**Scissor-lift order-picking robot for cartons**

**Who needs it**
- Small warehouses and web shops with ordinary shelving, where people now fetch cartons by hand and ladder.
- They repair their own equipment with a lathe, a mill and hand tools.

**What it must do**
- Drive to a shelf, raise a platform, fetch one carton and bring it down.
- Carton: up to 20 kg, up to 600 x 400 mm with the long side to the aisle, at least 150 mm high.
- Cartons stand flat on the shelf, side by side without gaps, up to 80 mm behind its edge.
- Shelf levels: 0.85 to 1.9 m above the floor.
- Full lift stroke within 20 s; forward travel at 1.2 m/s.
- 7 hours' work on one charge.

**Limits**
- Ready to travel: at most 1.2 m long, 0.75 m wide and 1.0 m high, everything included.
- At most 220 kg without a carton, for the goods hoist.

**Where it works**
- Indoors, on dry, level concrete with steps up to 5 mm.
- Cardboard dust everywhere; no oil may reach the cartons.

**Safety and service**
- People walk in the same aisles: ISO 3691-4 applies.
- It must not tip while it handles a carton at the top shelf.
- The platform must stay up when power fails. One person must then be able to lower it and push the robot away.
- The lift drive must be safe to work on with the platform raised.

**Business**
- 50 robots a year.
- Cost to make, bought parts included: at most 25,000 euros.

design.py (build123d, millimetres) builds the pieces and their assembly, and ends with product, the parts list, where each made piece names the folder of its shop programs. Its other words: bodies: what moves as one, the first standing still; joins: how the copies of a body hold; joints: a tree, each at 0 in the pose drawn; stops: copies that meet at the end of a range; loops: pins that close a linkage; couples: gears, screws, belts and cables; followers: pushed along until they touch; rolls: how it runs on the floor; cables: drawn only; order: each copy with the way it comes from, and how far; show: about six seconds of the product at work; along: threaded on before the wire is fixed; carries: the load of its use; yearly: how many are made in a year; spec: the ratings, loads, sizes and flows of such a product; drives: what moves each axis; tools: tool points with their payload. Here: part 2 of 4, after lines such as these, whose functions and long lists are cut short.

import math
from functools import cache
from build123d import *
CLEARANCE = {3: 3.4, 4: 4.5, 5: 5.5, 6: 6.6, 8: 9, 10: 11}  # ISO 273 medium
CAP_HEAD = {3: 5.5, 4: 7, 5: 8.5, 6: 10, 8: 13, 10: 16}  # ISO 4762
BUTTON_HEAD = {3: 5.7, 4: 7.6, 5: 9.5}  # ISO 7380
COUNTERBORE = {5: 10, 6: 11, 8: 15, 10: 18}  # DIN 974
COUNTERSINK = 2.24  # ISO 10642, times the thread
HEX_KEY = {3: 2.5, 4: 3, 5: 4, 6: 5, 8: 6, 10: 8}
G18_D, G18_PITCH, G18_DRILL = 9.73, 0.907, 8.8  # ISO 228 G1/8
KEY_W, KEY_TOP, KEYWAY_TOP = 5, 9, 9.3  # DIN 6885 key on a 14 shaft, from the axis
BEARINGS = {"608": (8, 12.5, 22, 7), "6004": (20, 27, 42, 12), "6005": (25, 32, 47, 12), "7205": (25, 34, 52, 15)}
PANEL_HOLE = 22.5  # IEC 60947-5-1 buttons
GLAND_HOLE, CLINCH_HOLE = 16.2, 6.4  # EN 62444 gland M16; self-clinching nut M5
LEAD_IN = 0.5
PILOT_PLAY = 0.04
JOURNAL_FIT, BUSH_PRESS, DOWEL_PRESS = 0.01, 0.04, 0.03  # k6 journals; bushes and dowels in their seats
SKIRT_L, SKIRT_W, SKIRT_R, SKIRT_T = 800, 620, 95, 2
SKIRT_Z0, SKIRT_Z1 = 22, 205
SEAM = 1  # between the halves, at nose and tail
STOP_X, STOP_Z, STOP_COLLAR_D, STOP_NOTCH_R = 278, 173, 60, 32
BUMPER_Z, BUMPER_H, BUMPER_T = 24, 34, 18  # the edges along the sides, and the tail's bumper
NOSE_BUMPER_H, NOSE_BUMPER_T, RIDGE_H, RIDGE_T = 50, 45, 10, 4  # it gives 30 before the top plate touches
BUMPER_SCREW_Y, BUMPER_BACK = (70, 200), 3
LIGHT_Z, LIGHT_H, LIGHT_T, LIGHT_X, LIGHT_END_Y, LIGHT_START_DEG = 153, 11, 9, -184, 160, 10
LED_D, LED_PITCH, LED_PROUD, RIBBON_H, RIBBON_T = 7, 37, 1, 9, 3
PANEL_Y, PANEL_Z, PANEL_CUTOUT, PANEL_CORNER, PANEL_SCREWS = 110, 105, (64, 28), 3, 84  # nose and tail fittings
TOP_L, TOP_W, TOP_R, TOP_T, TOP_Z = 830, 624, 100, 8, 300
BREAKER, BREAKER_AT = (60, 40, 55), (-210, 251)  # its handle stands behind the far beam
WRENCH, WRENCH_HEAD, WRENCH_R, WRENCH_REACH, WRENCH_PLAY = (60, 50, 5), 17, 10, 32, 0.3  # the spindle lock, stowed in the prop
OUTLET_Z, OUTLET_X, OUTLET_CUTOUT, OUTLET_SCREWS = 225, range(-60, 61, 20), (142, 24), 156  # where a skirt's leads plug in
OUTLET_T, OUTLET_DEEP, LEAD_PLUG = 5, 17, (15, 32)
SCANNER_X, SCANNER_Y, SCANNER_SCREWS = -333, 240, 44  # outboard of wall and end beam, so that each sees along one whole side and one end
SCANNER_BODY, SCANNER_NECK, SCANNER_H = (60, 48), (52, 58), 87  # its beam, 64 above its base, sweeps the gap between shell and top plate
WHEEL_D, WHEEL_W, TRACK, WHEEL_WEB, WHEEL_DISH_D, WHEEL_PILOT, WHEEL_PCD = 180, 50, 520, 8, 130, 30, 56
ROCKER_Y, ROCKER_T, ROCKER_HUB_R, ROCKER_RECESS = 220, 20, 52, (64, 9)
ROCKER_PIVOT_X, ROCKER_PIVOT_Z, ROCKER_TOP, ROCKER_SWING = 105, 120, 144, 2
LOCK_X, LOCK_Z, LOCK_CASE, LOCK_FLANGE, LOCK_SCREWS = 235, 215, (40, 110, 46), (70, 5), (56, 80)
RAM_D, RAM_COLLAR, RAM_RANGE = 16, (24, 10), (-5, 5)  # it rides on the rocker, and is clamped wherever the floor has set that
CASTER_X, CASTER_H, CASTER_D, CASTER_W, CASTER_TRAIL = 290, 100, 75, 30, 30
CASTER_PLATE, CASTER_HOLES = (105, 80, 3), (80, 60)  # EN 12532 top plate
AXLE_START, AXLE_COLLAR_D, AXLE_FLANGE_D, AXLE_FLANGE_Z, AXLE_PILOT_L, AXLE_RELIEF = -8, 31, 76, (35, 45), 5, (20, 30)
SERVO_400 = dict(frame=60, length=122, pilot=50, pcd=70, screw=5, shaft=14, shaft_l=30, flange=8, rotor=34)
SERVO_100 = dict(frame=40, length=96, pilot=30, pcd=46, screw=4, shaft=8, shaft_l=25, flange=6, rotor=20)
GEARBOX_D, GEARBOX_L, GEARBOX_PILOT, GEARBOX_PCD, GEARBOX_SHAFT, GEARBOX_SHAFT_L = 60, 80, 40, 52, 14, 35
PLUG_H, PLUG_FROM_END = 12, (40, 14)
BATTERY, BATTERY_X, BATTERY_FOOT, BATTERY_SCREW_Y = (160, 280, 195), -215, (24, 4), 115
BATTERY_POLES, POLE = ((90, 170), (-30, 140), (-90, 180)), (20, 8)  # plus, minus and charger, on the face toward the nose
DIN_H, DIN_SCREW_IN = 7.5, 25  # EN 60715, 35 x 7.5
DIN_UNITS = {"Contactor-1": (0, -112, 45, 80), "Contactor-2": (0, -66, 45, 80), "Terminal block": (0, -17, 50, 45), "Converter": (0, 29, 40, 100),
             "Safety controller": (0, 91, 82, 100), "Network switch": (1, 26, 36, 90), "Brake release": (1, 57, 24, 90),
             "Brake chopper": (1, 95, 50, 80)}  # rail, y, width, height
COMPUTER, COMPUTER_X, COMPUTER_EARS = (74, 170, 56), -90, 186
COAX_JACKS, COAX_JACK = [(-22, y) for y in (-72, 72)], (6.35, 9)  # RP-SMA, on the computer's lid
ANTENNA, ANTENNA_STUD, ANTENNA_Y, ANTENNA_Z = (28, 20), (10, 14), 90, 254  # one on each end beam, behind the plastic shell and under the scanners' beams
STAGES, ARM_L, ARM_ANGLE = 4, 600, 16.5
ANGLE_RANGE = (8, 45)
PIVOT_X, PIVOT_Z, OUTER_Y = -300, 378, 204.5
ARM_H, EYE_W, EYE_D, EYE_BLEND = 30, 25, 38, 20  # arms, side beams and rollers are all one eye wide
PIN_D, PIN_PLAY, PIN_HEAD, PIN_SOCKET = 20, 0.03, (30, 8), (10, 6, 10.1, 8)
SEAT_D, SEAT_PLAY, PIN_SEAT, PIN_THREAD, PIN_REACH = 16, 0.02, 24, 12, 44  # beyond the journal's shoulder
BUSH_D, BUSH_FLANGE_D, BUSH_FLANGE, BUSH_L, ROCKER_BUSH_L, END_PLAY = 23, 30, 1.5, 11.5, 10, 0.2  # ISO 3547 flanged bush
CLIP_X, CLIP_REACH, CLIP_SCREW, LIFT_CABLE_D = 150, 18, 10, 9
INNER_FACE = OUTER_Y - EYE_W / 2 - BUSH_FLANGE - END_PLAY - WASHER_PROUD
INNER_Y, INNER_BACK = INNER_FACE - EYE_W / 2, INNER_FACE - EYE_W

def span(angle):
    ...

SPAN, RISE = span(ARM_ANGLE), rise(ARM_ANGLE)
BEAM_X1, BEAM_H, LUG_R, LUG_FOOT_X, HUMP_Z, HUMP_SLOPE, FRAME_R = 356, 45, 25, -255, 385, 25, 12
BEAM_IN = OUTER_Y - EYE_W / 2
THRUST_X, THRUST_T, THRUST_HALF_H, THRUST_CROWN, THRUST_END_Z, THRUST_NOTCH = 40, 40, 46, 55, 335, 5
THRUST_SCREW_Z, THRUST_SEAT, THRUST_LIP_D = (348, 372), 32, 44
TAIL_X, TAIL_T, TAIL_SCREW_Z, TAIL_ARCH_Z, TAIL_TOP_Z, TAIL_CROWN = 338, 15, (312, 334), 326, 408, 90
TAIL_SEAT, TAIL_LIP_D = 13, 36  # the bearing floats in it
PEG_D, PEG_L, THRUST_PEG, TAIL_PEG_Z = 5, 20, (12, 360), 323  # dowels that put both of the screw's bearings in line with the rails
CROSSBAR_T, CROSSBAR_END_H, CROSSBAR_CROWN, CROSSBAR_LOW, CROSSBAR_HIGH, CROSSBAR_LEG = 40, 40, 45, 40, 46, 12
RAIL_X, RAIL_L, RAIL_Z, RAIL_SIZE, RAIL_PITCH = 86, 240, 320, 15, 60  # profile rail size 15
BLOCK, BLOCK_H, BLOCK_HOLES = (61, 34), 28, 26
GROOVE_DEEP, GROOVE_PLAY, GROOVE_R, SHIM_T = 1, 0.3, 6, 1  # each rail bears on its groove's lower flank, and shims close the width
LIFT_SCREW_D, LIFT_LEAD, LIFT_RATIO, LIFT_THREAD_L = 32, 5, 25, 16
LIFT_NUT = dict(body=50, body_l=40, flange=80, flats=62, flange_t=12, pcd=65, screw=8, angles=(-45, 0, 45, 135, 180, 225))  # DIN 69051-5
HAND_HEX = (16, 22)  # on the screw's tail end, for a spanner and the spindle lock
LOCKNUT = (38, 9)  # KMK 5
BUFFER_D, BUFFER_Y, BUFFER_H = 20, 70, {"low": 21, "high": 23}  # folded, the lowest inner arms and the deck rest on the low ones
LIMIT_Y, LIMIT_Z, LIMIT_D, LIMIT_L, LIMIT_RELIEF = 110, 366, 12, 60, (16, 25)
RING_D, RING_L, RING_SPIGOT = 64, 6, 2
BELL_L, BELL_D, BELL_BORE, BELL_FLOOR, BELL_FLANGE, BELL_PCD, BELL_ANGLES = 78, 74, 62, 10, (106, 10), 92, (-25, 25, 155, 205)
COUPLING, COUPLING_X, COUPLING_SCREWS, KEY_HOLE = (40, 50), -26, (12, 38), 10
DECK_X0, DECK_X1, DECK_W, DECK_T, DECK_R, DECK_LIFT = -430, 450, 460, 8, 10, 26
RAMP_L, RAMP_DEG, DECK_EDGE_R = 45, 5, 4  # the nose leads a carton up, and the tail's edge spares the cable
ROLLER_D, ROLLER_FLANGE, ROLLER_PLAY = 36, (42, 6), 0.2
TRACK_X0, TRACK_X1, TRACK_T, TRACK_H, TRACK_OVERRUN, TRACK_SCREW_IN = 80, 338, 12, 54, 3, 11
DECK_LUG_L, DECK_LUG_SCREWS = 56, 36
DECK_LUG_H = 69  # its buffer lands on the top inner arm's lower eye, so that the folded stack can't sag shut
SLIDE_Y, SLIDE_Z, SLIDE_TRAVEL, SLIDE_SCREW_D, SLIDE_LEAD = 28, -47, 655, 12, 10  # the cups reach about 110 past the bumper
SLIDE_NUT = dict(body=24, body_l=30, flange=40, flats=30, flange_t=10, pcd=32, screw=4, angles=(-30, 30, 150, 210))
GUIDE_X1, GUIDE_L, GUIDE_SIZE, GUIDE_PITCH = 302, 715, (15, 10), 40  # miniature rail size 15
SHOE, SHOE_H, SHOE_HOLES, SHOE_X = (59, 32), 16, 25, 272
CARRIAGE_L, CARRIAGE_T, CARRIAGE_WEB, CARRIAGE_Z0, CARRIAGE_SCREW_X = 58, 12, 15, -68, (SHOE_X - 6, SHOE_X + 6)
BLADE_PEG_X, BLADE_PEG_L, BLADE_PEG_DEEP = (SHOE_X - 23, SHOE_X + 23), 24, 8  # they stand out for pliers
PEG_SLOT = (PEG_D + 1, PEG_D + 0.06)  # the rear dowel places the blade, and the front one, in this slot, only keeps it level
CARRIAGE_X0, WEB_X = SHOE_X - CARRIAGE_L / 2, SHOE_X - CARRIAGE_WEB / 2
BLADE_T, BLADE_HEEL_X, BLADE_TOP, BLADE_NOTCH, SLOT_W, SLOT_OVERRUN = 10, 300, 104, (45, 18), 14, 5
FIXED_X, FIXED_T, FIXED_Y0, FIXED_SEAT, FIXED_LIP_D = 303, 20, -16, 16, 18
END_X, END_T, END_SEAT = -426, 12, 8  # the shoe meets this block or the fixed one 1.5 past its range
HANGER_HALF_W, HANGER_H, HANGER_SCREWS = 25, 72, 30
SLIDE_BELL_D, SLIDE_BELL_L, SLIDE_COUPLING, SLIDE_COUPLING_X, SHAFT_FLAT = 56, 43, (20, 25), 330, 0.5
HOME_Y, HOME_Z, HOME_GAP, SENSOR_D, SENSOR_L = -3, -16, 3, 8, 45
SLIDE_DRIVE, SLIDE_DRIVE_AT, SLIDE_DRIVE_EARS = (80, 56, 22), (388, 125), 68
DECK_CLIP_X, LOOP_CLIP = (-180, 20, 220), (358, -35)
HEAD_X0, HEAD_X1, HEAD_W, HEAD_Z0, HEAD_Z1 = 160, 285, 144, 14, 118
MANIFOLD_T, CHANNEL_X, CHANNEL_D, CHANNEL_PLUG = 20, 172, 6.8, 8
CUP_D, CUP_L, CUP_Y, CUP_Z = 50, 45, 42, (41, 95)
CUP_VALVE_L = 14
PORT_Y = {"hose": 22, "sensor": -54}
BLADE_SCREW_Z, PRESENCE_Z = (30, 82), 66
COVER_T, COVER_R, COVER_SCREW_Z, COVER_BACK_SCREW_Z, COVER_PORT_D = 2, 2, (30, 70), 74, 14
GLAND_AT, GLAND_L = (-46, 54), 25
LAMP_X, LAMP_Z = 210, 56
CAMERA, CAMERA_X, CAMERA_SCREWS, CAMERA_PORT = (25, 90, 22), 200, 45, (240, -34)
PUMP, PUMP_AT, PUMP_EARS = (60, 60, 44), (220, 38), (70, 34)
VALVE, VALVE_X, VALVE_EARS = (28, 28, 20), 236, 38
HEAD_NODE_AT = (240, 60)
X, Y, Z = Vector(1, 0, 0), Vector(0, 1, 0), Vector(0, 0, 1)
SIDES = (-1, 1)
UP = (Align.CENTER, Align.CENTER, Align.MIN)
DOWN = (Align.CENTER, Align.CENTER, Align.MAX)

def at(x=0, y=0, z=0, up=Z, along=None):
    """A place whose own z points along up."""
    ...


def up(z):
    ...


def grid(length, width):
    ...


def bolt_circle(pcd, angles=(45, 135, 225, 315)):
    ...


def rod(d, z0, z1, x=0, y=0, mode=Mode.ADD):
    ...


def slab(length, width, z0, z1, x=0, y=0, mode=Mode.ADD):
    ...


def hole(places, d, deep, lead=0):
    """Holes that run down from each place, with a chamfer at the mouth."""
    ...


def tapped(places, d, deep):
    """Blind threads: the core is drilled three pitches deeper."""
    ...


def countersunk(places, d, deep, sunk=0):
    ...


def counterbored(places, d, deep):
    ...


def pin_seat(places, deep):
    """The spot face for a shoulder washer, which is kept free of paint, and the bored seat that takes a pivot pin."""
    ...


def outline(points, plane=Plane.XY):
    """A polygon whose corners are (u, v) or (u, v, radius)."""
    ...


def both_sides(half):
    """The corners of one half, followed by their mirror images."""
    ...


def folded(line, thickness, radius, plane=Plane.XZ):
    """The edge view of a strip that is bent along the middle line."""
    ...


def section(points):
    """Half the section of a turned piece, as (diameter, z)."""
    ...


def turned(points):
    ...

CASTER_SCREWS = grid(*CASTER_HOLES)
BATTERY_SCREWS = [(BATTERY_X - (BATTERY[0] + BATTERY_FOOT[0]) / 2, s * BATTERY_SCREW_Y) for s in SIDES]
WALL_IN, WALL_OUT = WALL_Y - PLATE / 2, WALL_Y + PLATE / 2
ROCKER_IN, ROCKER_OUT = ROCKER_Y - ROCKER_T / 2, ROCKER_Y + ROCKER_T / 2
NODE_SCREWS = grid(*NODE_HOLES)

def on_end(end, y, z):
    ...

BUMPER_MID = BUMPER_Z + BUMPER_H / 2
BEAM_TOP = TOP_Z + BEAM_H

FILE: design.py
def make_tail_beam():
    """Carries the lift screw's floating bearing; x = 0 is the face toward the nut."""
    face, foot = lambda y, z: at(0, y, z, -X), BEAM_IN - 30
    with BuildPart() as beam:
        extrude(outline(both_sides([(foot - 20, TAIL_ARCH_Z, FRAME_R), (foot, TOP_Z + 2, 5), (BEAM_IN, TOP_Z + 2), (BEAM_IN, BEAM_TOP),
                                    (foot + 10, BEAM_TOP, FRAME_R), (TAIL_CROWN, TAIL_TOP_Z, 30)]), Plane.YZ), TAIL_T, dir=X)
        hole([face(0, PIVOT_Z)], BEARINGS["6004"][2], TAIL_SEAT, LEAD_IN)
        hole([face(0, PIVOT_Z)], TAIL_LIP_D, TAIL_T)
        hole([face(LIMIT_Y, LIMIT_Z)], LIMIT_D, TAIL_T)
        hole([face(0, PIVOT_Z - WRENCH_REACH)], 6, TAIL_T)  # for the spindle lock
        tapped([at(TAIL_T / 2, s * BEAM_IN, z, Y * s) for s in SIDES for z in TAIL_SCREW_Z], 6, 14)
        hole([at(TAIL_T / 2, s * BEAM_IN, TAIL_PEG_Z, Y * s) for s in SIDES], PEG_D - DOWEL_PRESS, PEG_L / 2, LEAD_IN)
    return beam.part


RAIL_Y = BEAM_IN + GROOVE_DEEP
LEG_OUT = RAIL_Y - BLOCK_H - SHIM_T
LEG_IN = LEG_OUT - CROSSBAR_LEG


def make_crossbar():
    """Joins the ball nut to the outer arms' feet, which press it on the nut's flange; the origin is where screw and pins cross."""
    end, foot, pins = CROSSBAR_END_H / 2, RAIL_Z - BLOCK[1] / 2 - PIVOT_Z, [at(0, s * INNER_FACE, 0, Y * s) for s in SIDES]
    with BuildPart() as bar:
        extrude(outline(both_sides([(CROSSBAR_CROWN, -CROSSBAR_LOW, 40), (LEG_IN, -end - 2, FRAME_R), (LEG_IN, foot, 2), (LEG_OUT, foot), (LEG_OUT, -end, FRAME_R),
                                    (INNER_FACE, -end), (INNER_FACE, end), (LEG_OUT, end, 40), (CROSSBAR_CROWN, CROSSBAR_HIGH, 40)]), Plane.YZ), CROSSBAR_T / 2, both=True)
        hole([at(CROSSBAR_T / 2, up=X)], LIFT_NUT["body"], CROSSBAR_T, LEAD_IN)
        tapped([at(CROSSBAR_T / 2, y, z, X) for y, z in bolt_circle(LIFT_NUT["pcd"], LIFT_NUT["angles"])], 8, 16)
        pin_seat(pins, PIN_SEAT + 1)
        tapped(pins, PIN_THREAD, PIN_REACH + 3)
        hole([at(x, s * LEG_OUT, RAIL_Z - PIVOT_Z + z, Y * s) for s in SIDES for x, z in grid(BLOCK_HOLES, BLOCK_HOLES)], CLEARANCE[4], CROSSBAR_LEG + 1)
    return bar.part


def make_block_shim():
    """Its thickness is picked, in steps of 0.02, to the width measured between the rails"""
    with BuildPart() as shim:
        with BuildSketch():
            RectangleRounded(CROSSBAR_T, BLOCK[1], 2)
        extrude(amount=SHIM_T)
        hole([at(*p, SHIM_T) for p in grid(BLOCK_HOLES, BLOCK_HOLES)], CLEARANCE[4], SHIM_T)
    return shim.part


def ring_outside():
    spigot, d, c = BEARINGS["7205"][2] - PILOT_PLAY, RING_D - PILOT_PLAY, LEAD_IN
    return [(d - 2 * c, -RING_L), (d, c - RING_L), (d, -0.2), (spigot, -0.2), (spigot, RING_SPIGOT - c), (spigot - 2 * c, RING_SPIGOT)]


def make_bearing_ring():
    """Clamps the fixed bearings' outer rings and centres the bell"""
    with BuildPart() as ring:
        revolve(section([(THRUST_LIP_D, -RING_L), *ring_outside(), (THRUST_LIP_D, RING_SPIGOT)]), Axis.Z)
    return ring.part


def bell_outside():
    (flange, thick), c = BELL_FLANGE, LEAD_IN
    return [(BELL_D - 2, -BELL_L), (BELL_D, 1 - BELL_L), (BELL_D, -thick), (flange - 2 * c, -thick), (flange, c - thick), (flange, -c), (flange - 2 * c, 0)]


def bell_inside():
    floor = BELL_FLOOR - BELL_L
    return [(RING_D + 2 * LEAD_IN, 0), (RING_D, -LEAD_IN), (RING_D, -RING_L), (BELL_BORE, -RING_L), (BELL_BORE, floor), (GEARBOX_PILOT, floor), (GEARBOX_PILOT, -BELL_L)]


def make_lift_bell():
    with BuildPart() as bell:
        revolve(section(bell_outside() + bell_inside()), Axis.Z)
        hole([at(z=-BELL_L, up=-Z)], GEARBOX_PILOT, 1, LEAD_IN)
        hole([at(*p) for p in bolt_circle(BELL_PCD, BELL_ANGLES)], CLEARANCE[6], BELL_FLANGE[1])
        hole([at(*p, -BELL_L, -Z) for p in bolt_circle(GEARBOX_PCD)], CLEARANCE[5], BELL_FLOOR)
        hole([at(0, BELL_D / 2, COUPLING_X + COUPLING_SCREWS[0] - THRUST_X, Y)], KEY_HOLE, BELL_D / 2)  # reaches the coupling's screw
    return bell.part


# ================================================================ deck and slide
TRACK_SCREW_X = (TRACK_X0 + TRACK_SCREW_IN, TRACK_X1 - TRACK_SCREW_IN)
GUIDE_HOLE_X = [GUIDE_X1 - GUIDE_L % GUIDE_PITCH / 2 - GUIDE_PITCH * k for k in range(GUIDE_L // GUIDE_PITCH + 1)]
GUIDE_SCREW_X = GUIDE_HOLE_X[::2] + GUIDE_HOLE_X[-1:]
DECK_SCREWS = [(x, s * OUTER_Y) for s in SIDES for x in TRACK_SCREW_X] + [(PIVOT_X + e * DECK_LUG_SCREWS / 2, s * INNER_Y) for s in SIDES for e in SIDES]
HANGER_SCREWS_AT = [(x, SLIDE_Y + s * HANGER_SCREWS / 2) for x in (FIXED_X + FIXED_T / 2, END_X + END_T / 2) for s in SIDES]
SLIDE_DRIVE_SCREWS = [(SLIDE_DRIVE_AT[0], SLIDE_DRIVE_AT[1] + s * SLIDE_DRIVE_EARS / 2) for s in SIDES]
MOTOR_CORNERS = (45, 225)
DECK_CLIPS = [*(at(x, SLIDE_DRIVE_AT[1], 0, -Z) for x in DECK_CLIP_X), at(*LOOP_CLIP, 0, -Z, Y)]


def ramp_drop(x):
    return max(DECK_X0 + RAMP_L - x, 0) * math.tan(math.radians(RAMP_DEG))


def head_sunk(x, d):
    """How far a countersunk head lies under the deck's top, to be nowhere above the ramp."""
    return math.ceil(10 * ramp_drop(x - COUNTERSINK * d / 2)) / 10


def make_deck():
    slot0, slot1 = CARRIAGE_X0 - SLIDE_TRAVEL - SLOT_OVERRUN, BLADE_HEEL_X + SLOT_OVERRUN
    side_view = [(DECK_X0, 0), (DECK_X1, 0), (DECK_X1, DECK_T, DECK_EDGE_R), (DECK_X0 + RAMP_L, DECK_T), (DECK_X0, DECK_T - ramp_drop(DECK_X0))]
    with BuildPart() as deck:
        with BuildSketch():
            with Locations(((DECK_X0 + DECK_X1) / 2, 0)):
                RectangleRounded(DECK_X1 - DECK_X0, DECK_W, DECK_R)
            with Locations(((slot0 + slot1) / 2, 0)):
                SlotOverall(slot1 - slot0, SLOT_W, mode=Mode.SUBTRACT)  # for the blade
        extrude(amount=DECK_T)
        extrude(outline(side_view, Plane.XZ), DECK_W, both=True, mode=Mode.INTERSECT)
        for d, points in ((6, DECK_SCREWS), (5, HANGER_SCREWS_AT), (4, [(x, SLIDE_Y) for x in GUIDE_SCREW_X])):
            for x, y in points:
                countersunk([at(x, y, DECK_T)], d, DECK_T, head_sunk(x, d))
        hole([at(*p, 0, -Z) for p in SLIDE_DRIVE_SCREWS] + DECK_CLIPS, 4, DECK_T)
    return deck.part


def make_roller_track():
    near, far = (PIVOT_X + span(angle) for angle in reversed(ANGLE_RANGE))
    with BuildPart() as track:
        extrude(outline([(TRACK_X0, 0), (TRACK_X0, -TRACK_H, 20), (TRACK_X1, -TRACK_H, 20), (TRACK_X1, 0)], Plane.XZ), TRACK_T / 2, both=True)
        with BuildSketch(Plane.XZ):
            with Locations(((near + far) / 2, -DECK_LIFT - ROLLER_PLAY / 2)):
                SlotCenterToCenter(far - near + 2 * TRACK_OVERRUN, ROLLER_D + ROLLER_PLAY)
        extrude(amount=TRACK_T, both=True, mode=Mode.SUBTRACT)
        tapped([at(x) for x in TRACK_SCREW_X], 6, 14)
    return track.part


def make_deck_lug():
    corner = (DECK_LUG_L - BUFFER_D) / 2  # leaves a flat for the buffer
    with BuildPart() as lug:
        extrude(outline(both_sides([(DECK_LUG_L / 2, 0), (DECK_LUG_L / 2, -DECK_LUG_H, corner)]), Plane.XZ), EYE_W / 2, both=True)
        pin_seat([at(0, EYE_W / 2, -DECK_LIFT, Y)], EYE_W)
        tapped([at(s * DECK_LUG_SCREWS / 2) for s in SIDES], 6, 14)
        tapped([at(z=-DECK_LUG_H, up=-Z)], 6, 12)
    return lug.part


def hanger_outline(y0):
    y1 = SLIDE_Y + HANGER_HALF_W
    return outline([(y0, 0), (y0, -HANGER_H, 12), (y1, -HANGER_H, 12), (y1, 0)], Plane.YZ)


def make_slide_bearing_block():
    motor_side = lambda y, z: at(FIXED_T, y, z, X)
    with BuildPart() as block:
        extrude(hanger_outline(FIXED_Y0), FIXED_T, dir=X)
        hole([motor_side(SLIDE_Y, SLIDE_Z)], BEARINGS["608"][2], FIXED_SEAT, LEAD_IN)
        hole([motor_side(SLIDE_Y, SLIDE_Z)], FIXED_LIP_D, FIXED_T)
        tapped([motor_side(SLIDE_Y + y, SLIDE_Z + z) for y, z in bolt_circle(SERVO_100["pcd"], MOTOR_CORNERS)], 4, 13)
        hole([motor_side(HOME_Y, HOME_Z)], SENSOR_D, FIXED_T)
        tapped([at(FIXED_T / 2, SLIDE_Y + s * HANGER_SCREWS / 2) for s in SIDES], 5, 14)
    return block.part


def make_slide_end_block():
    with BuildPart() as block:
        extrude(hanger_outline(SLIDE_Y - HANGER_HALF_W), END_T, dir=X)
        hole([at(END_T, SLIDE_Y, SLIDE_Z, X)], BEARINGS["608"][2], END_SEAT, LEAD_IN)
        hole([at(END_T, SLIDE_Y, SLIDE_Z, X)], FIXED_LIP_D, END_T)
        tapped([at(END_T / 2, SLIDE_Y + s * HANGER_SCREWS / 2) for s in SIDES], 5, 18)
    return block.part


def slide_bell_outside():
    spigot, c = BEARINGS["608"][2] - PILOT_PLAY, LEAD_IN
    return [(spigot - 2 * c, -RING_SPIGOT), (spigot, c - RING_SPIGOT), (spigot, 0), (SLIDE_BELL_D - 2 * c, 0), (SLIDE_BELL_D, c),
            (SLIDE_BELL_D, SLIDE_BELL_L - c), (SLIDE_BELL_D - 2 * c, SLIDE_BELL_L)]


def slide_bell_inside():
    bore = SERVO_100["pilot"]
    return [(bore + 2 * LEAD_IN, SLIDE_BELL_L), (bore, SLIDE_BELL_L - LEAD_IN), (bore, 4), (FIXED_LIP_D, 4), (FIXED_LIP_D, -RING_SPIGOT)]


SLIDE_SET_X = (SLIDE_COUPLING_X + 5, SLIDE_COUPLING_X + SLIDE_COUPLING[1] - 6)


def make_slide_bell():
    with BuildPart() as bell:
        revolve(section(slide_bell_outside() + slide_bell_inside()), Axis.Z)
        hole([at(*p, SLIDE_BELL_L) for p in bolt_circle(SERVO_100["pcd"], MOTOR_CORNERS)], CLEARANCE[4], SLIDE_BELL_L)
        hole([at(0, -SLIDE_BELL_D / 2, x - FIXED_X - FIXED_T, -Y) for x in SLIDE_SET_X], 8, SLIDE_BELL_D / 2)  # reach the coupling's screws
    return bell.part


CARRIAGE_SCREW_Z = -SHOE_H - CARRIAGE_T / 2
SLIDE_NUT_SCREWS = [(SLIDE_Y + u, SLIDE_Z + v) for u, v in bolt_circle(SLIDE_NUT["pcd"], SLIDE_NUT["angles"])]


def make_carriage():
    """Hangs on the guide shoe, and holds the ball nut and the blade"""
    with BuildPart() as carriage:
        slab(CARRIAGE_L, 2 * SLIDE_Y - BLADE_T, -SHOE_H - CARRIAGE_T, -SHOE_H, SHOE_X, SLIDE_Y)
        slab(CARRIAGE_WEB, 2 * SLIDE_Y - BLADE_T, CARRIAGE_Z0, -SHOE_H, SHOE_X, SLIDE_Y)
        hole([at(WEB_X, SLIDE_Y, SLIDE_Z, -X)], SLIDE_NUT["body"], CARRIAGE_WEB, LEAD_IN)
        tapped([at(WEB_X, y, z, -X) for y, z in SLIDE_NUT_SCREWS], 4, 10)
        hole([at(SHOE_X + x, SLIDE_Y + y, -SHOE_H) for x, y in grid(SHOE_HOLES, SHOE_HOLES)], CLEARANCE[3], CARRIAGE_T)
        tapped([at(x, BLADE_T / 2, CARRIAGE_SCREW_Z, -Y) for x in CARRIAGE_SCREW_X], 5, 12)
        hole([at(x, BLADE_T / 2, CARRIAGE_SCREW_Z, -Y) for x in BLADE_PEG_X], PEG_D - DOWEL_PRESS, BLADE_PEG_DEEP, LEAD_IN)
    return carriage.part


# ================================================================ head
MANIFOLD_BACK = HEAD_X0 + MANIFOLD_T
PUMP_SCREWS = [(PUMP_AT[0] + s * PUMP_EARS[0] / 2, PUMP_AT[1] + s * PUMP_EARS[1] / 2) for s in SIDES]
VALVE_SCREWS = [(VALVE_X + s * VALVE_EARS / 2, CUP_Z[1] - 8) for s in SIDES]


def peg_slot():
    with BuildSketch(Plane.XZ.offset(-BLADE_T / 2)) as slot:
        with Locations((BLADE_PEG_X[0], CARRIAGE_SCREW_Z - DECK_T)):
            SlotOverall(*PEG_SLOT)
    return slot.sketch


def make_blade():
    """Rises from the carriage through the deck's slot, and carries the whole head"""
    foot, (deep, high) = -DECK_T - SHOE_H - CARRIAGE_T - 2, BLADE_NOTCH
    notch = [(MANIFOLD_BACK, PRESENCE_Z + high / 2), (MANIFOLD_BACK + deep, PRESENCE_Z + high / 2, 5),
             (MANIFOLD_BACK + deep, PRESENCE_Z - high / 2, 5), (MANIFOLD_BACK, PRESENCE_Z - high / 2)]
    face = lambda x, z: at(x, BLADE_T / 2, z, Y)
    with BuildPart() as blade:
        extrude(outline([(MANIFOLD_BACK, HEAD_Z0), (CARRIAGE_X0, HEAD_Z0, 3), (CARRIAGE_X0, foot, 3), (BLADE_HEEL_X, foot, 3), (BLADE_HEEL_X, 0, 3),
                         (HEAD_X1, HEAD_Z0 - 2, 3), (HEAD_X1, BLADE_TOP, 3), (MANIFOLD_BACK, BLADE_TOP), *notch], Plane.XZ), BLADE_T / 2, both=True)
        hole([face(x, CARRIAGE_SCREW_Z - DECK_T) for x in CARRIAGE_SCREW_X], CLEARANCE[5], BLADE_T)
        hole([at(BLADE_PEG_X[1], -BLADE_T / 2, CARRIAGE_SCREW_Z - DECK_T, -Y)], PEG_D, BLADE_T, LEAD_IN)
        extrude(peg_slot(), BLADE_T, dir=-Y, mode=Mode.SUBTRACT)
        chamfer(blade.edges(Select.LAST).group_by(Axis.Y)[0], LEAD_IN)
        hole([face(*p) for p in PUMP_SCREWS + VALVE_SCREWS + [(HEAD_NODE_AT[0] + x, HEAD_NODE_AT[1] + z) for x, z in NODE_SCREWS]], 3, BLADE_T)
        tapped([at(MANIFOLD_BACK, 0, z, -X) for z in BLADE_SCREW_Z], 5, 12)
        tapped([at(HEAD_X1, 0, COVER_BACK_SCREW_Z, X)], 4, 8)
    return blade.part


CUPS = [(s * CUP_Y, z) for s in SIDES for z in CUP_Z]
CHANNEL_MOUTHS = [at(CHANNEL_X, s * CUP_Y, HEAD_Z1) for s in SIDES] + [at(CHANNEL_X, s * HEAD_W / 2, CUP_Z[1], Y * s) for s in SIDES]
COVER_SCREW_X = HEAD_X0 + MANIFOLD_T / 2


def make_manifold():
    """Drilled channels join the four cups to the pump and the vacuum sensor"""
    front = lambda y, z: at(HEAD_X0, y, z, -X)
    with BuildPart() as manifold:
        extrude(outline(both_sides([(HEAD_W / 2, HEAD_Z0, 3), (HEAD_W / 2, HEAD_Z1, 3)]), Plane.YZ.offset(HEAD_X0)), MANIFOLD_T, dir=X)
        hole([front(*p) for p in CUPS], G18_D, 8)
        hole([front(*p) for p in CUPS], G18_DRILL, CHANNEL_X - HEAD_X0 + 1)
        hole(CHANNEL_MOUTHS[:2], CHANNEL_D, HEAD_Z1 - CUP_Z[0] + CHANNEL_D)
        hole(CHANNEL_MOUTHS[2:], CHANNEL_D, HEAD_W / 2)
        hole(CHANNEL_MOUTHS, CHANNEL_PLUG, 10)
        ports = [at(MANIFOLD_BACK, y, CUP_Z[1], X) for y in PORT_Y.values()]
        hole(ports, 5, MANIFOLD_BACK - CHANNEL_X - 1)
        hole([front(0, PRESENCE_Z)], SENSOR_D, MANIFOLD_T)
        counterbored([front(0, z) for z in BLADE_SCREW_Z], 5, MANIFOLD_T)
        tapped([at(COVER_SCREW_X, s * HEAD_W / 2, z, Y * s) for s in SIDES for z in COVER_SCREW_Z], 4, 8)
    return manifold.part


COVER_FOLD_X = HEAD_X1 - COVER_R
COVER_BACK_W = HEAD_W - 2 * COVER_R - 2 * COVER_T
COVER_LINE = [(s * (HEAD_W + COVER_T) / 2, z) for s, z in ((-1, HEAD_Z0), (-1, HEAD_Z1 + COVER_T / 2), (1, HEAD_Z1 + COVER_T / 2), (1, HEAD_Z0))]
COVER_BACK_LINE = [(COVER_FOLD_X - 10, HEAD_Z1 + COVER_T / 2), (HEAD_X1 + COVER_T / 2, HEAD_Z1 + COVER_T / 2), (HEAD_X1 + COVER_T / 2, HEAD_Z0)]
COVER_SCREWS = [at(COVER_SCREW_X, s * (HEAD_W / 2 + COVER_T), z, Y * s) for s in SIDES for z in COVER_SCREW_Z] + \
               [at(HEAD_X1 + COVER_T, 0, COVER_BACK_SCREW_Z, X)]


def make_head_cover():
    top = HEAD_Z1 + COVER_T
    with BuildPart() as cover:
        extrude(folded(COVER_LINE, COVER_T, COVER_R, Plane.YZ.offset(HEAD_X0)), COVER_FOLD_X - HEAD_X0, dir=X)
        extrude(folded(COVER_BACK_LINE, COVER_T, COVER_R), COVER_BACK_W / 2, both=True)
        hole(COVER_SCREWS, CLEARANCE[4], COVER_T)
        hole([at(LAMP_X, -HEAD_W / 2 - COVER_T, LAMP_Z, -Y)], PANEL_HOLE, COVER_T)
        hole([at(HEAD_X1 + COVER_T, *GLAND_AT, X)], GLAND_HOLE, COVER_T)
        hole([at(*CAMERA_PORT, top)], COVER_PORT_D, COVER_T)
        hole([at(CAMERA_X, s * CAMERA_SCREWS / 2, top) for s in SIDES], CLEARANCE[3], COVER_T)
    return cover.part


# ================================================================ bought parts
def shank(d, length, top=0):
    tip = min(0.12 * d, 0.6)
    return [(0, -length), (d - 2 * tip, -length), (d, tip - length), (d, top)]


def socket(flats, top, deep):
    with BuildSketch(Plane.XY.offset(top)) as key:
        RegularPolygon(flats / 2, 6, major_radius=False)
    extrude(key.sketch, -deep, mode=Mode.SUBTRACT)


def hexagon(flats, z0, z1):
    with BuildSketch(Plane.XY.offset(z0)) as shape:
        RegularPolygon(flats / 2, 6, major_radius=False)
    extrude(shape.sketch, z1 - z0)


@cache
def cap_screw(d, length):
    with BuildPart() as screw:
        revolve(section([*shank(d, length), (CAP_HEAD[d], 0), (CAP_HEAD[d], 0.9 * d), (0.9 * CAP_HEAD[d], d), (0, d)]), Axis.Z)
        socket(HEX_KEY[d], d, 0.55 * d)
    return screw.part


@cache
def button_screw(d, length):
    head, high = BUTTON_HEAD[d], 0.55 * d
    with BuildPart() as screw:
        revolve(section([*shank(d, length), (head, 0), (head, 0.15 * high), (0.9 * head, 0.4 * high), (0.45 * head, high), (0, high)]), Axis.Z)
        socket(0.6 * d, high, 0.35 * d)
    return screw.part


@cache
def flat_screw(d, length):
    with BuildPart() as screw:
        revolve(section([*shank(d, length, -(COUNTERSINK - 1) * d / 2), (COUNTERSINK * d, 0), (0, 0)]), Axis.Z)
        socket(0.62 * d, 0, 0.5 * d)
    return screw.part


@cache
def set_screw(d, length):
    with BuildPart() as screw:
        revolve(section([*shank(d, length), (0, 0)]), Axis.Z)
        socket(d / 2, 0, 0.4 * d)
    return screw.part


def hex_bolt(d, length, flats, high):
    with BuildPart() as bolt:
        revolve(section([*shank(d, length), (0, 0)]), Axis.Z)
        hexagon(flats, 0, high)
    return bolt.part


@cache
def nut(d, flats, high):
    with BuildPart() as piece:
        hexagon(flats, 0, high)
        rod(d, 0, high, mode=Mode.SUBTRACT)
    return piece.part


def prevailing_nut():
    """ISO 7040 M12"""
    with BuildPart() as piece:
        hexagon(18, 0, 10.8)
        revolve(section([(0, 10.8), (16.9, 10.8), (14.4, 14.4), (0, 14.4)]), Axis.Z)
        rod(PIN_THREAD, 0, 14.4, mode=Mode.SUBTRACT)
    return piece.part


def clinch_nut():
    return turned([(5, -0.9), (CLINCH_HOLE, -0.9), (CLINCH_HOLE, 0), (8.7, 0), (8.7, 2), (5, 2)])

def gland():
    with BuildPart() as piece:
        revolve(section([(0, -8), (16, -8), (16, 0), (15.2, 0), (15.2, 5.5), (21.2, 5.5), (21.2, 20), (15.2, GLAND_L), (0, GLAND_L)]), Axis.Z)
        hexagon(19, 0, 3.5)
        rod(LIFT_CABLE_D, -8, GLAND_L, mode=Mode.SUBTRACT)
    return piece.part


@cache
def ring(bore, d, high):
    return turned([(bore, 0), (d, 0), (d, high), (bore, high)])


def dowel(d, length):
    c = d / 10
    return turned([(0, 0), (d - 2 * c, 0), (d, c), (d, length - c), (d - 2 * c, length), (0, length)])


def standoff(d, flats, high, stud):
    with BuildPart() as post:
        hexagon(flats, 0, high)
        rod(d, -stud, 0)
        hole([at(z=high)], d, high - 1)
    return post.part


def inner_ring(size):
    bore, race, _, wide = BEARINGS[size]
    return ring(bore, race, wide)


def outer_ring(size):
    _, race, d, wide = BEARINGS[size]
    return ring(race + 0.05, d, wide)


def circlip(bore, d, thick):
    with BuildPart() as clip:
        add(ring(bore, d, thick))
        slab(d, bore / 5, 0, thick, x=d / 2, mode=Mode.SUBTRACT)
    return clip.part


def bush(length):
    """z = 0 is the face of the eye; the flange lies on it."""
    d = BUSH_D + BUSH_PRESS
    return turned([(PIN_D, BUSH_FLANGE - length), (d, BUSH_FLANGE - length), (d, 0), (BUSH_FLANGE_D, 0), (BUSH_FLANGE_D, BUSH_FLANGE), (PIN_D, BUSH_FLANGE)])


def grommet(d, wall, lip=2):
    half, bore, rim = wall / 2, d - 3 * lip, d + 2 * lip
    return turned([(bore, -half - lip), (rim, -half - lip), (rim, -half), (d, -half), (d, half), (rim, half), (rim, half + lip), (bore, half + lip)])


ROTOR_Z = (-56, -14)


def servo_plug(servo, k):
    """The mouth of the power plug (0) and of the encoder plug (1)."""
    if k and servo is SERVO_100:
        return Vector(0, 0, -servo["length"] - PLUG_H)
    return Vector(0, servo["frame"] / 2 + PLUG_H, PLUG_FROM_END[k] - servo["length"])


def servo_case(servo):
    frame, length, corner = servo["frame"], servo["length"], servo["frame"] / 2 - servo["pcd"] / math.sqrt(8) + servo["screw"] + 0.5
    with BuildPart() as case:
        with BuildSketch():
            RectangleRounded(frame, frame, 3)
        extrude(amount=-length)
        for x, y in grid(frame, frame):
            slab(2 * corner, 2 * corner, -length, -servo["flange"], x, y, Mode.SUBTRACT)
        rod(servo["pilot"] - PILOT_PLAY, 0, 2.5)
        for k in range(2):
            plug = servo_plug(servo, k)
            with Locations(at(*plug, Y if plug.Y else -Z)):
                Cylinder(8, PLUG_H, align=DOWN)
        hole([at(z=2.5)], servo["shaft"] + 0.05, 20)
        rod(servo["rotor"] + 0.6, ROTOR_Z[0] - 0.05, ROTOR_Z[1] + 0.05, mode=Mode.SUBTRACT)
        hole([at(*p) for p in bolt_circle(servo["pcd"])], CLEARANCE[servo["screw"]], servo["flange"])
    return case.part


def servo_rotor(servo):
    d, tip = servo["shaft"], servo["shaft_l"]
    with BuildPart() as rotor:
        revolve(section([(0, ROTOR_Z[0]), (servo["rotor"], ROTOR_Z[0]), (servo["rotor"], ROTOR_Z[1]), (d, ROTOR_Z[1]), (d, tip - LEAD_IN),
                         (d - 2 * LEAD_IN, tip), (0, tip)]), Axis.Z)
        if d == GEARBOX_SHAFT:
            slab(KEY_TOP, KEY_W - 0.02, 7, tip - 2, x=KEY_TOP / 2)
        else:
            slab(2 * SHAFT_FLAT, d, 7, tip, x=-d / 2, mode=Mode.SUBTRACT)
    return rotor.part


GEARBOX_MESH = -44  # where input and output meet inside the housing


def gearbox_housing():
    with BuildPart() as housing:
        rod(GEARBOX_D, -GEARBOX_L, 0)
        rod(GEARBOX_PILOT - PILOT_PLAY, 0, 3)
        with BuildSketch(Plane.XY.offset(-GEARBOX_L)):
            RectangleRounded(SERVO_400["frame"] + 0.5, SERVO_400["frame"] + 0.5, 3)
        extrude(amount=20)
        rod(20, -GEARBOX_L, 3, mode=Mode.SUBTRACT)
        rod(30, 4 - GEARBOX_L, GEARBOX_MESH - 1, mode=Mode.SUBTRACT)
        rod(30, GEARBOX_MESH + 1, GEARBOX_MESH + 12, mode=Mode.SUBTRACT)
        hole([at(z=-GEARBOX_L, up=-Z)], SERVO_400["pilot"], 3)
        hole([at(*p) for p in bolt_circle(GEARBOX_PCD)], 5, 12)
        hole([at(*p, -GEARBOX_L, -Z) for p in bolt_circle(SERVO_400["pcd"])], 5, 12)
    return housing.part


def gearbox_input():
    back, tip = 4.05 - GEARBOX_L, SERVO_400["shaft_l"] + 1 - GEARBOX_L
    with BuildPart() as sleeve:
        rod(29.95, back, GEARBOX_MESH - 1.05)
        rod(19.95, back, GEARBOX_MESH - 0.1)
        rod(SERVO_400["shaft"], back, tip, mode=Mode.SUBTRACT)
        slab(KEYWAY_TOP, KEY_W, back, tip, x=KEYWAY_TOP / 2, mode=Mode.SUBTRACT)
    return sleeve.part


def gearbox_output():
    with BuildPart() as shaft:
        revolve(section([(0, GEARBOX_MESH), (19.95, GEARBOX_MESH), (19.95, 4), (GEARBOX_SHAFT, 4), (GEARBOX_SHAFT, GEARBOX_SHAFT_L - LEAD_IN),
                         (GEARBOX_SHAFT - 2 * LEAD_IN, GEARBOX_SHAFT_L), (0, GEARBOX_SHAFT_L)]), Axis.Z)
        rod(29.95, GEARBOX_MESH + 1.05, GEARBOX_MESH + 11.95)
        slab(KEY_TOP, KEY_W - 0.02, 8, GEARBOX_SHAFT_L - 2, x=KEY_TOP / 2)
    return shaft.part


def drive_wheel():
    """z = 0 is the face that lies on the axle's flange."""
    outer = TRACK / 2 + WHEEL_W / 2 - ROCKER_OUT - AXLE_FLANGE_Z[1]
    with BuildPart() as wheel:
        rod(WHEEL_D, outer - WHEEL_W, outer)
        fillet(wheel.edges().filter_by(GeomType.CIRCLE), 5)
        rod(WHEEL_DISH_D, outer - WHEEL_W, 0, mode=Mode.SUBTRACT)
        rod(WHEEL_DISH_D, WHEEL_WEB, outer, mode=Mode.SUBTRACT)
        hole([at(z=WHEEL_WEB)], WHEEL_PILOT, WHEEL_WEB)
        hole([at(*p, WHEEL_WEB) for p in bolt_circle(WHEEL_PCD)], CLEARANCE[8], WHEEL_WEB)
    return wheel.part


CASTER_AXLE = (CASTER_TRAIL, 0, CASTER_D / 2)


def caster_plate():
    with BuildPart() as plate:
        with BuildSketch(Plane.XY.offset(CASTER_H)):
            RectangleRounded(*CASTER_PLATE[:2], 8)
        extrude(amount=-CASTER_PLATE[2])
        rod(60, CASTER_H - 9, CASTER_H - 1)
        rod(12, CASTER_H - 18, CASTER_H - 9)
        rod(20, CASTER_H - 21, CASTER_H - 18)
        hole([at(*p, CASTER_H) for p in CASTER_SCREWS], CLEARANCE[8], CASTER_PLATE[2])
    return plate.part


def caster_fork():
    crown, leg = CASTER_H - 17.95, CASTER_W / 2 + 0.1
    with BuildPart() as fork:
        rod(60, crown, CASTER_H - 9.05)
        for s in SIDES:
            extrude(outline([(-22, crown + 1), (CASTER_TRAIL - 10, CASTER_D / 2 - 11, 8), (CASTER_TRAIL + 14, CASTER_D / 2 - 11, 8), (22, crown + 1)],
                            Plane.XZ.offset(s * (leg + 1.5))), 1.5, both=True)
        with Locations(at(*CASTER_AXLE, Y)):
            Cylinder(5, CASTER_W + 12)
        rod(12.1, crown, CASTER_H, mode=Mode.SUBTRACT)
    return fork.part


def caster_wheel():
    with BuildPart() as wheel:
        Cylinder(CASTER_D / 2, CASTER_W)
        fillet(wheel.edges().filter_by(GeomType.CIRCLE), 4)
        Cylinder(5.05, CASTER_W, mode=Mode.SUBTRACT)
    return wheel.part


def profile_rail(length, wide, high, holes, thread):
    """Along x from 0, tapped from below."""
    with BuildPart() as rail:
        slab(length, wide, 0, high, x=length / 2)
        for s in SIDES:
            slab(length, 2, 0.55 * high, 0.8 * high, length / 2, s * wide / 2, Mode.SUBTRACT)
        hole([at(x, 0, 0, -Z) for x in holes], thread, 8)
    return rail.part


def guide_block(size, top, wide, high, pitch, thread):
    with BuildPart() as block:
        slab(*size, 4, top)
        slab(size[0], wide + 0.06, 0, high + 0.03, mode=Mode.SUBTRACT)
        for s in SIDES:
            slab(size[0], 1.94, 0.55 * high + 0.03, 0.8 * high - 0.03, y=s * wide / 2)
        hole([at(*p, top) for p in grid(pitch, pitch)], thread, thread + 2)
    return block.part


def ball_nut(size, screw):
    """z = 0 is the face of the flange that bears on the work."""
    with BuildPart() as piece:
        rod(size["flange"], -size["flange_t"], 0)
        slab(size["flange"], size["flats"], -size["flange_t"], 0, mode=Mode.INTERSECT)
        rod(size["body"] - PILOT_PLAY, 0, size["body_l"])
        rod(screw + 0.05, -size["flange_t"], size["body_l"], mode=Mode.SUBTRACT)
        hole([at(*p) for p in bolt_circle(size["pcd"], size["angles"])], CLEARANCE[size["screw"]], size["flange_t"])
    return piece.part


LIFT_BEARING_X = THRUST_X + RING_SPIGOT
LIFT_THREAD_X = LIFT_BEARING_X - LIFT_THREAD_L
LIFT_SCREW_X0 = COUPLING_X + COUPLING[1] / 2 + 2


def lift_screw():
    """Bought with its ends machined and its key fitted; the ball track is left plain"""
    journal, tail, shoulder = BEARINGS["7205"][0] + JOURNAL_FIT, BEARINGS["6004"], THRUST_X + THRUST_SEAT
    end = TAIL_X + tail[3] + 1
    with BuildPart() as screw:
        revolve(section([(0, LIFT_SCREW_X0), (GEARBOX_SHAFT, LIFT_SCREW_X0), (GEARBOX_SHAFT, LIFT_THREAD_X), (journal, LIFT_THREAD_X), (journal, shoulder),
                         (LIFT_SCREW_D, shoulder), (LIFT_SCREW_D, TAIL_X - 2), (tail[1] - 1, TAIL_X - 2), (tail[1] - 1, TAIL_X), (tail[0] + JOURNAL_FIT, TAIL_X),
                         (tail[0] + JOURNAL_FIT, TAIL_X + tail[3]), (tail[0] - 1, end), (0, end)]), Axis.Z)
        hexagon(HAND_HEX[0], end, end + HAND_HEX[1])
        slab(KEY_TOP, KEY_W - 0.02, LIFT_SCREW_X0 + 1, LIFT_THREAD_X - 3, x=KEY_TOP / 2)
    return screw.part


def locknut():
    d, high = LOCKNUT
    with BuildPart() as piece:
        revolve(section([(BEARINGS["7205"][0], 0), (32, 0), (d, 1.5), (d, high), (BEARINGS["7205"][0], high)]), Axis.Z)
        with PolarLocations(d / 2, 4):
            Box(4, 5, high, align=UP, mode=Mode.SUBTRACT)
    return piece.part


def lift_coupling():
    d, length = COUPLING
    with BuildPart() as coupling:
        add(ring(GEARBOX_SHAFT, d, length))
        slab(KEYWAY_TOP, KEY_W, 0, length, x=KEYWAY_TOP / 2, mode=Mode.SUBTRACT)
        hole([at(0, d / 2, z, Y) for z in COUPLING_SCREWS], 5, d / 2)
    return coupling.part


SLIDE_BEARING_X = FIXED_X + FIXED_T - FIXED_SEAT
SLIDE_NUT_X = SLIDE_BEARING_X + 2 * BEARINGS["608"][3]
END_BEARING_X = END_X + END_T - BEARINGS["608"][3]
SLIDE_END_D, SLIDE_END_X = 6, SLIDE_COUPLING_X + 10


def slide_screw():
    """Bought with its ends machined; the ball track is left plain"""
    journal, end, neck = BEARINGS["608"][0] + JOURNAL_FIT / 2, END_X + END_T, SLIDE_COUPLING_X - 1
    with BuildPart() as screw:
        revolve(section([(0, END_BEARING_X), (journal, END_BEARING_X), (journal, end), (SLIDE_SCREW_D, end), (SLIDE_SCREW_D, SLIDE_BEARING_X),
                         (journal, SLIDE_BEARING_X), (journal, neck), (SLIDE_END_D, neck), (SLIDE_END_D, SLIDE_END_X), (0, SLIDE_END_X)]), Axis.Z)
        slab(SLIDE_END_D, 2 * SHAFT_FLAT, SLIDE_COUPLING_X, SLIDE_END_X, y=-SLIDE_END_D / 2, mode=Mode.SUBTRACT)
    return screw.part


def slide_coupling():
    (d, length), step = SLIDE_COUPLING, SLIDE_END_X - SLIDE_COUPLING_X + 0.5
    with BuildPart() as coupling:
        revolve(section([(SLIDE_END_D, 0), (d, 0), (d, length), (SERVO_100["shaft"], length), (SERVO_100["shaft"], step), (SLIDE_END_D, step)]), Axis.Z)
        hole([at(0, -d / 2, x - SLIDE_COUPLING_X, -Y) for x in SLIDE_SET_X], 3, d / 2)
    return coupling.part


def buffer(high):
    return turned([*shank(6, 10), (BUFFER_D, 0), (BUFFER_D, high - 2), (BUFFER_D - 4, high), (0, high)])


def barrel(d, length):
    """A threaded sensor; its face is at z = 0."""
    return turned([*shank(d, length), (0, 0)])


def battery():
    length, width, high = BATTERY
    with BuildPart() as pack:
        slab(length, width, 0, high)
        fillet(pack.edges().filter_by(Axis.Z), 8)
        slab(BATTERY_FOOT[0], width - 20, 0, BATTERY_FOOT[1], x=-(length + BATTERY_FOOT[0]) / 2)
        with Locations([at(-length / 2, y, z, -X) for y, z in BATTERY_POLES]):
            Cylinder(POLE[0] / 2, POLE[1], align=UP)
        hole([at(x - BATTERY_X, y, BATTERY_FOOT[1]) for x, y in BATTERY_SCREWS], CLEARANCE[6], BATTERY_FOOT[1])
    return pack.part


def breaker():
    """z = 0 is the top plate's upper face; the threaded neck stands through it."""
    with BuildPart() as unit:
        slab(*BREAKER[:2], -TOP_T - BREAKER[2], -TOP_T)
        fillet(unit.edges().filter_by(Axis.Z), 3)
        rod(22, -TOP_T, 10)
    return unit.part


def breaker_handle():
    with BuildPart() as handle:
        revolve(section([(22, 0), (48, 0), (48, 12), (44, 15), (0, 15), (0, 12), (22, 12)]), Axis.Z)
        slab(44, 10, 15, 30)
        hole([at(14, 5, 23, Y)], 7, 10)  # for a padlock
    return handle.part


def lock_case():
    """A rod clamp: z = 0 lies on the wall, and y is up."""
    (wide, high, deep), (flange, thick), (collar, long) = LOCK_CASE, LOCK_FLANGE, RAM_COLLAR
    with BuildPart() as case:
        slab(wide, high, 0, deep)
        fillet(case.edges().filter_by(Axis.Y).group_by(Axis.Z)[-1], 8)
        slab(flange, high, 0, thick)
        hole([at(*p, thick) for p in grid(*LOCK_SCREWS)], CLEARANCE[5], thick)
        hole([at(0, -high / 2, ROCKER_Y - WALL_OUT, -Y)], RAM_D + 0.06, high / 2)
        hole([at(0, RAM_RANGE[0], ROCKER_Y - WALL_OUT, -Y)], collar + 0.06, long + RAM_RANGE[1] - RAM_RANGE[0])
    return case.part


def lock_ram():
    """z = 0 stands on the rocker."""
    (collar, long), top = RAM_COLLAR, LOCK_Z - ROCKER_TOP
    return turned([(0, 0), (RAM_D - 4, 0), (RAM_D, 2), (RAM_D, top), (collar, top), (collar, top + long), (0, top + long)])


def outlet_panel():
    """Stands through the wall's cut-out from outside; z = 0 lies on the wall."""
    with BuildPart() as panel:
        slab(OUTLET_SCREWS + 14, OUTLET_CUTOUT[1] + 12, 0, OUTLET_T)
        with BuildSketch():
            RectangleRounded(OUTLET_CUTOUT[0] - 1, OUTLET_CUTOUT[1] - 1, PANEL_CORNER)
        extrude(amount=-OUTLET_DEEP)
        hole([at(x, 0, OUTLET_T) for x in OUTLET_X], 12, 10)
        hole([at(s * OUTLET_SCREWS / 2, 0, OUTLET_T) for s in SIDES], CLEARANCE[4], OUTLET_T)
    return panel.part


def lead_plug():
    d, length = LEAD_PLUG
    return turned([*shank(12, 8), (d, 0), (d, 12), (d - 2, 12), (d - 2, length - 8), (d - 5, length), (0, length)])


def din_rail(length):
    with BuildPart() as rail:
        extrude(outline(both_sides([(13.5, 0), (13.5, DIN_H - 1), (17.5, DIN_H - 1), (17.5, DIN_H), (12.5, DIN_H), (12.5, 1)]), Plane.XZ), length / 2, both=True)
        hole([at(0, s * (length / 2 - DIN_SCREW_IN), 1) for s in SIDES], CLEARANCE[4], 1)
    return rail.part


DIN_SHOULDER, DIN_TERMINAL = 0.7, 31


def din_unit(name):
    """z = 0 lies on the rail, and two hooks reach under its lips."""
    *_, wide, high = DIN_UNITS[name]
    with BuildPart() as unit:
        extrude(outline(both_sides([(17.5, 0), (17.5, -1), (16.7, -1), (16.7, -3), (40, -3), (40, DIN_SHOULDER * high), (22, DIN_SHOULDER * high), (22, high, 2)]),
                        Plane.XZ), wide / 2, both=True)
    return unit.part


def eared_box(size, ears, screw, sockets=(), ribs=0):
    """A housing on z = 0 with two ears along y; sockets are (x, y) on its lid."""
    length, width, high = size
    with BuildPart() as box:
        slab(length, width, 0, high)
        fillet(box.edges().filter_by(Axis.Z), 2)
        slab(min(length - 6, 40), ears + 3 * screw, 0, 3)
        for k in range(ribs):
            slab(6, 4, 10, high - 10, -length / 2, (k - (ribs - 1) / 2) * 8, Mode.SUBTRACT)
        for x, y in sockets:
            slab(12, 12, high, high + SOCKET_H, x, y)
        hole([at(0, s * ears / 2, 3) for s in SIDES], CLEARANCE[screw], 3)
    return box.part


SOCKET_H = 6
DRIVE_SOCKETS = [(x, y) for x in (-8, 8) for y in range(-54, 55, 27)]
COMPUTER_SOCKETS = [(0, y) for y in (-45, -15, 15, 45)]


def computer():
    with BuildPart() as unit:
        add(eared_box(COMPUTER, COMPUTER_EARS, 4, COMPUTER_SOCKETS, 15))
        for x, y in COAX_JACKS:
            rod(COAX_JACK[0], COMPUTER[2], COMPUTER[2] + COAX_JACK[1], x, y)
    return unit.part


def antenna():
    """z = 0 lies on the end beam; the lead leaves through the stud"""
    d, high = ANTENNA
    with BuildPart() as dome:
        revolve(section([*shank(*ANTENNA_STUD), (d, 0), (d, high), (0, high)]), Axis.Z)
        fillet(dome.edges().group_by(Axis.Z)[-1], 8)
    return dome.part


def scanner():
    (wide, high), (neck, sill) = SCANNER_BODY, SCANNER_NECK
    with BuildPart() as unit:
        with BuildSketch():
            RectangleRounded(wide, wide, 8, rotation=45)
        extrude(amount=high)
        revolve(section([(0, high), (neck, high), (neck, sill), (neck - 6, SCANNER_H - 2), (neck - 10, SCANNER_H), (0, SCANNER_H)]), Axis.Z)
        hole([at(0, s * SCANNER_SCREWS / 2, 0, -Z) for s in SIDES], 4, 8)
    return unit.part


def stop_button():
    with BuildPart() as button:
        revolve(section([(0, -42), (22, -42), (22, 0), (28, 0), (28, 16), (40, 16), (40, 29), (0, 29)]), Axis.Z)
        fillet(button.edges().group_by(Axis.Z)[-1], 7)
    return button.part


def panel_button():
    return turned([(0, -30), (22, -30), (22, 0), (29, 0), (29, 3), (26, 5), (22, 5), (22, 7), (0, 7)])


def panel_unit(pads):
    """Stands through the skirt's cut-out from inside; z = 0 is the skirt's outer face."""
    with BuildPart() as unit:
        slab(PANEL_SCREWS + 12, 36, -SKIRT_T - 8, -SKIRT_T)
        with BuildSketch(Plane.XY.offset(-24)):
            RectangleRounded(PANEL_CUTOUT[0] - 1, PANEL_CUTOUT[1] - 1, 3)
        extrude(amount=28)
        for x in pads:
            rod(12, 3, 4, x, mode=Mode.SUBTRACT)
            if pads is CONTACT_X:
                with Locations((x, 0, 0)):
                    add(charging_contact(), mode=Mode.SUBTRACT)
        hole([at(s * PANEL_SCREWS / 2, 0, -SKIRT_T) for s in SIDES], 4, 8)
    return unit.part


CONTACT_X = (-16, 16)


def charging_contact():
    return turned([(0, -6), (15, -6), (15, -3), (12, -3), (12, 6), (0, 6)])


def side_edge():
    with BuildPart() as edge:
        slab(SKIRT_L - 2 * SKIRT_R - 2 * SEAM, BUMPER_T, BUMPER_Z, BUMPER_Z + BUMPER_H, y=-(SKIRT_W + BUMPER_T) / 2)
    return edge.part


def bumper_outline(deep, side):
    """Round the end at +x and both its corners."""
    x, y, r = SKIRT_L / 2 + deep, SKIRT_W / 2 + side, SKIRT_R + side
    return outline([(0, -y), (x, -y, r), (x, y, r), (0, y)])


def bumper(deep, high, ridge=0):
    """One switching foam across both skirts, on a back plate that takes the screws."""
    fixings = [on_end(1, s * y, BUMPER_MID) for s in SIDES for y in BUMPER_SCREW_Y]
    with BuildPart() as foam:
        extrude(up(BUMPER_Z) * bumper_outline(deep - ridge, BUMPER_T), high, dir=Z)
        if ridge:
            extrude(up(BUMPER_Z + high - RIDGE_H) * bumper_outline(deep, BUMPER_T + ridge), RIDGE_H, dir=Z)
        extrude(bumper_outline(0, 0), SKIRT_Z1, dir=Z, mode=Mode.SUBTRACT)
        split(bisect_by=Plane.YZ.offset(SKIRT_L / 2 - SKIRT_R), keep=Keep.TOP)
        hole([p * up(deep) for p in fixings], CLEARANCE[5], deep)
        hole([p * up(deep) for p in fixings], COUNTERBORE[5] + 1, deep - BUMPER_BACK)
    return foam.part


def light_line(end, out):
    """The way of the light at one end of the near skirt, so far outside it."""
    x, y = end * (SKIRT_L / 2 + out), -SKIRT_W / 2 - out
    return [(x, -LIGHT_END_Y), (x, y), (STOP_X if end > 0 else LIGHT_X, y)]


def light_strip(end, thick, high):
    start = SKIRT_L / 2 - SKIRT_R + SKIRT_R * math.sin(math.radians(LIGHT_START_DEG))
    with BuildPart() as strip:
        extrude(folded(light_line(end, thick / 2), thick, SKIRT_R, Plane.XY.offset(LIGHT_Z + (LIGHT_H - high) / 2)), high, dir=Z)
        if end > 0:
            split(bisect_by=Plane.YZ.offset(start), keep=Keep.TOP)
    return strip.part


@cache
def light(end, count):
    """A ribbon with a row of lenses."""
    with BuildLine() as row:
        FilletPolyline(light_line(end, 1), radius=SKIRT_R + 1)
    path = row.wire()
    steps = [LED_PITCH * (k + 0.5) / path.length for k in range(count)]
    with BuildPart() as ribbon:
        add(light_strip(end, RIBBON_T, RIBBON_H))
        with Locations([at(*(path @ u + Z * (LIGHT_Z + LIGHT_H / 2)), Z.cross(path % u) * end, Z) for u in steps]):
            Cylinder(LED_D / 2, LIGHT_T + LED_PROUD - 1, align=UP)
    return ribbon.part


def light_sleeve(end, count):
    with BuildPart() as sleeve:
        add(light_strip(end, LIGHT_T, LIGHT_H))
        add(light(end, count), mode=Mode.SUBTRACT)
    return sleeve.part


def cable_clip():
    """A saddle that is screwed down at the origin; its tie is drawn as a ring"""
    with BuildPart() as clip:
        slab(CLIP_SCREW + 10, 14, 0, 3, x=CLIP_SCREW / 2)
        slab(8, 8, 0, CLIP_REACH, x=CLIP_SCREW)
        with Locations(at(CLIP_SCREW, 0, CLIP_REACH, X)):
            Cylinder(LIFT_CABLE_D / 2 + 1.5, 8)
            Cylinder(LIFT_CABLE_D / 2, 8, mode=Mode.SUBTRACT)
        hole([at(z=3)], CLEARANCE[4], 3)
    return clip.part


def cup_valve():
    """It shuts when its cup meets no carton; ball and screen aren't drawn"""
    with BuildPart() as valve:
        hexagon(14, 0, CUP_VALVE_L)
        rod(G18_D, -7, 0)
        rod(4, -7, CUP_VALVE_L, mode=Mode.SUBTRACT)
        hole([at(z=CUP_VALVE_L)], G18_D, 8)
    return valve.part


def suction_cup():
    """A bellows cup on its G1/8 fitting."""
    lip, z = CUP_D, CUP_L
    return turned([(5, -7), (G18_D, -7), (G18_D, 0), (18, 0), (18, z - 27), (30, z - 25), (lip - 2, z - 18), (30, z - 11), (lip, z - 1), (lip, z), (lip - 3, z),
                   (25, z - 11), (lip - 8, z - 18), (26, z - 23), (5, z - 23)])


def hose_barb():
    with BuildPart() as barb:
        hexagon(8, 0, 4)
        rod(5, -4, 0)
        rod(4.5, 4, 10)
        rod(2.5, -4, 10, mode=Mode.SUBTRACT)
    return barb.part


def vacuum_sensor():
    return turned([*shank(5, 4), (12, 0), (12, 26), (0, 26)])


def air_unit(size, screws, ports):
    """The pump or the valve: it lies on y = 0, with a barb at each end in ports."""
    length, deep, high = size
    with BuildPart() as unit:
        with Locations((0, deep / 2, 0)):
            Box(length, deep, high)
        fillet(unit.edges().filter_by(Axis.X).group_by(Axis.Y)[-1], 4)
        for x, z in screws:
            with Locations((x / 2, 1, z)):
                Box(abs(x) + 8, 2, 8)
            hole([at(x, 2, z, Y)], CLEARANCE[3], 2)
        for s in ports:
            with Locations(at(s * length / 2, PORT_Y["hose"] - BLADE_T / 2, 0, X * s)):
                Cylinder(2.25, 8, align=UP)
    return unit.part


def head_camera():
    with BuildPart() as camera:
        slab(*CAMERA[:2], 0, CAMERA[2])
        fillet(camera.edges().filter_by(Axis.X), 8)
        hole([at(-CAMERA[0] / 2, y, CAMERA[2] / 2, -X) for y in (-28, 0, 22)], 10, 1)
        hole([at(0, s * CAMERA_SCREWS / 2, 0, -Z) for s in SIDES], 3, 6)
    return camera.part


# ================================================================ places
HALVES = (Location(), Rotation(0, 0, 180))  # near and far
INNER = [Location((PIVOT_X + SPAN / 2, 0, PIVOT_Z + RISE * (k + 0.5)), (0, -ARM_ANGLE, 0)) for k in range(STAGES)]
OUTER = [Location((PIVOT_X + SPAN / 2, 0, PIVOT_Z + RISE * (k + 0.5)), (0, ARM_ANGLE, 0)) for k in range(STAGES)]
ARMS = [(k, s) for k in range(STAGES) for s in SIDES]
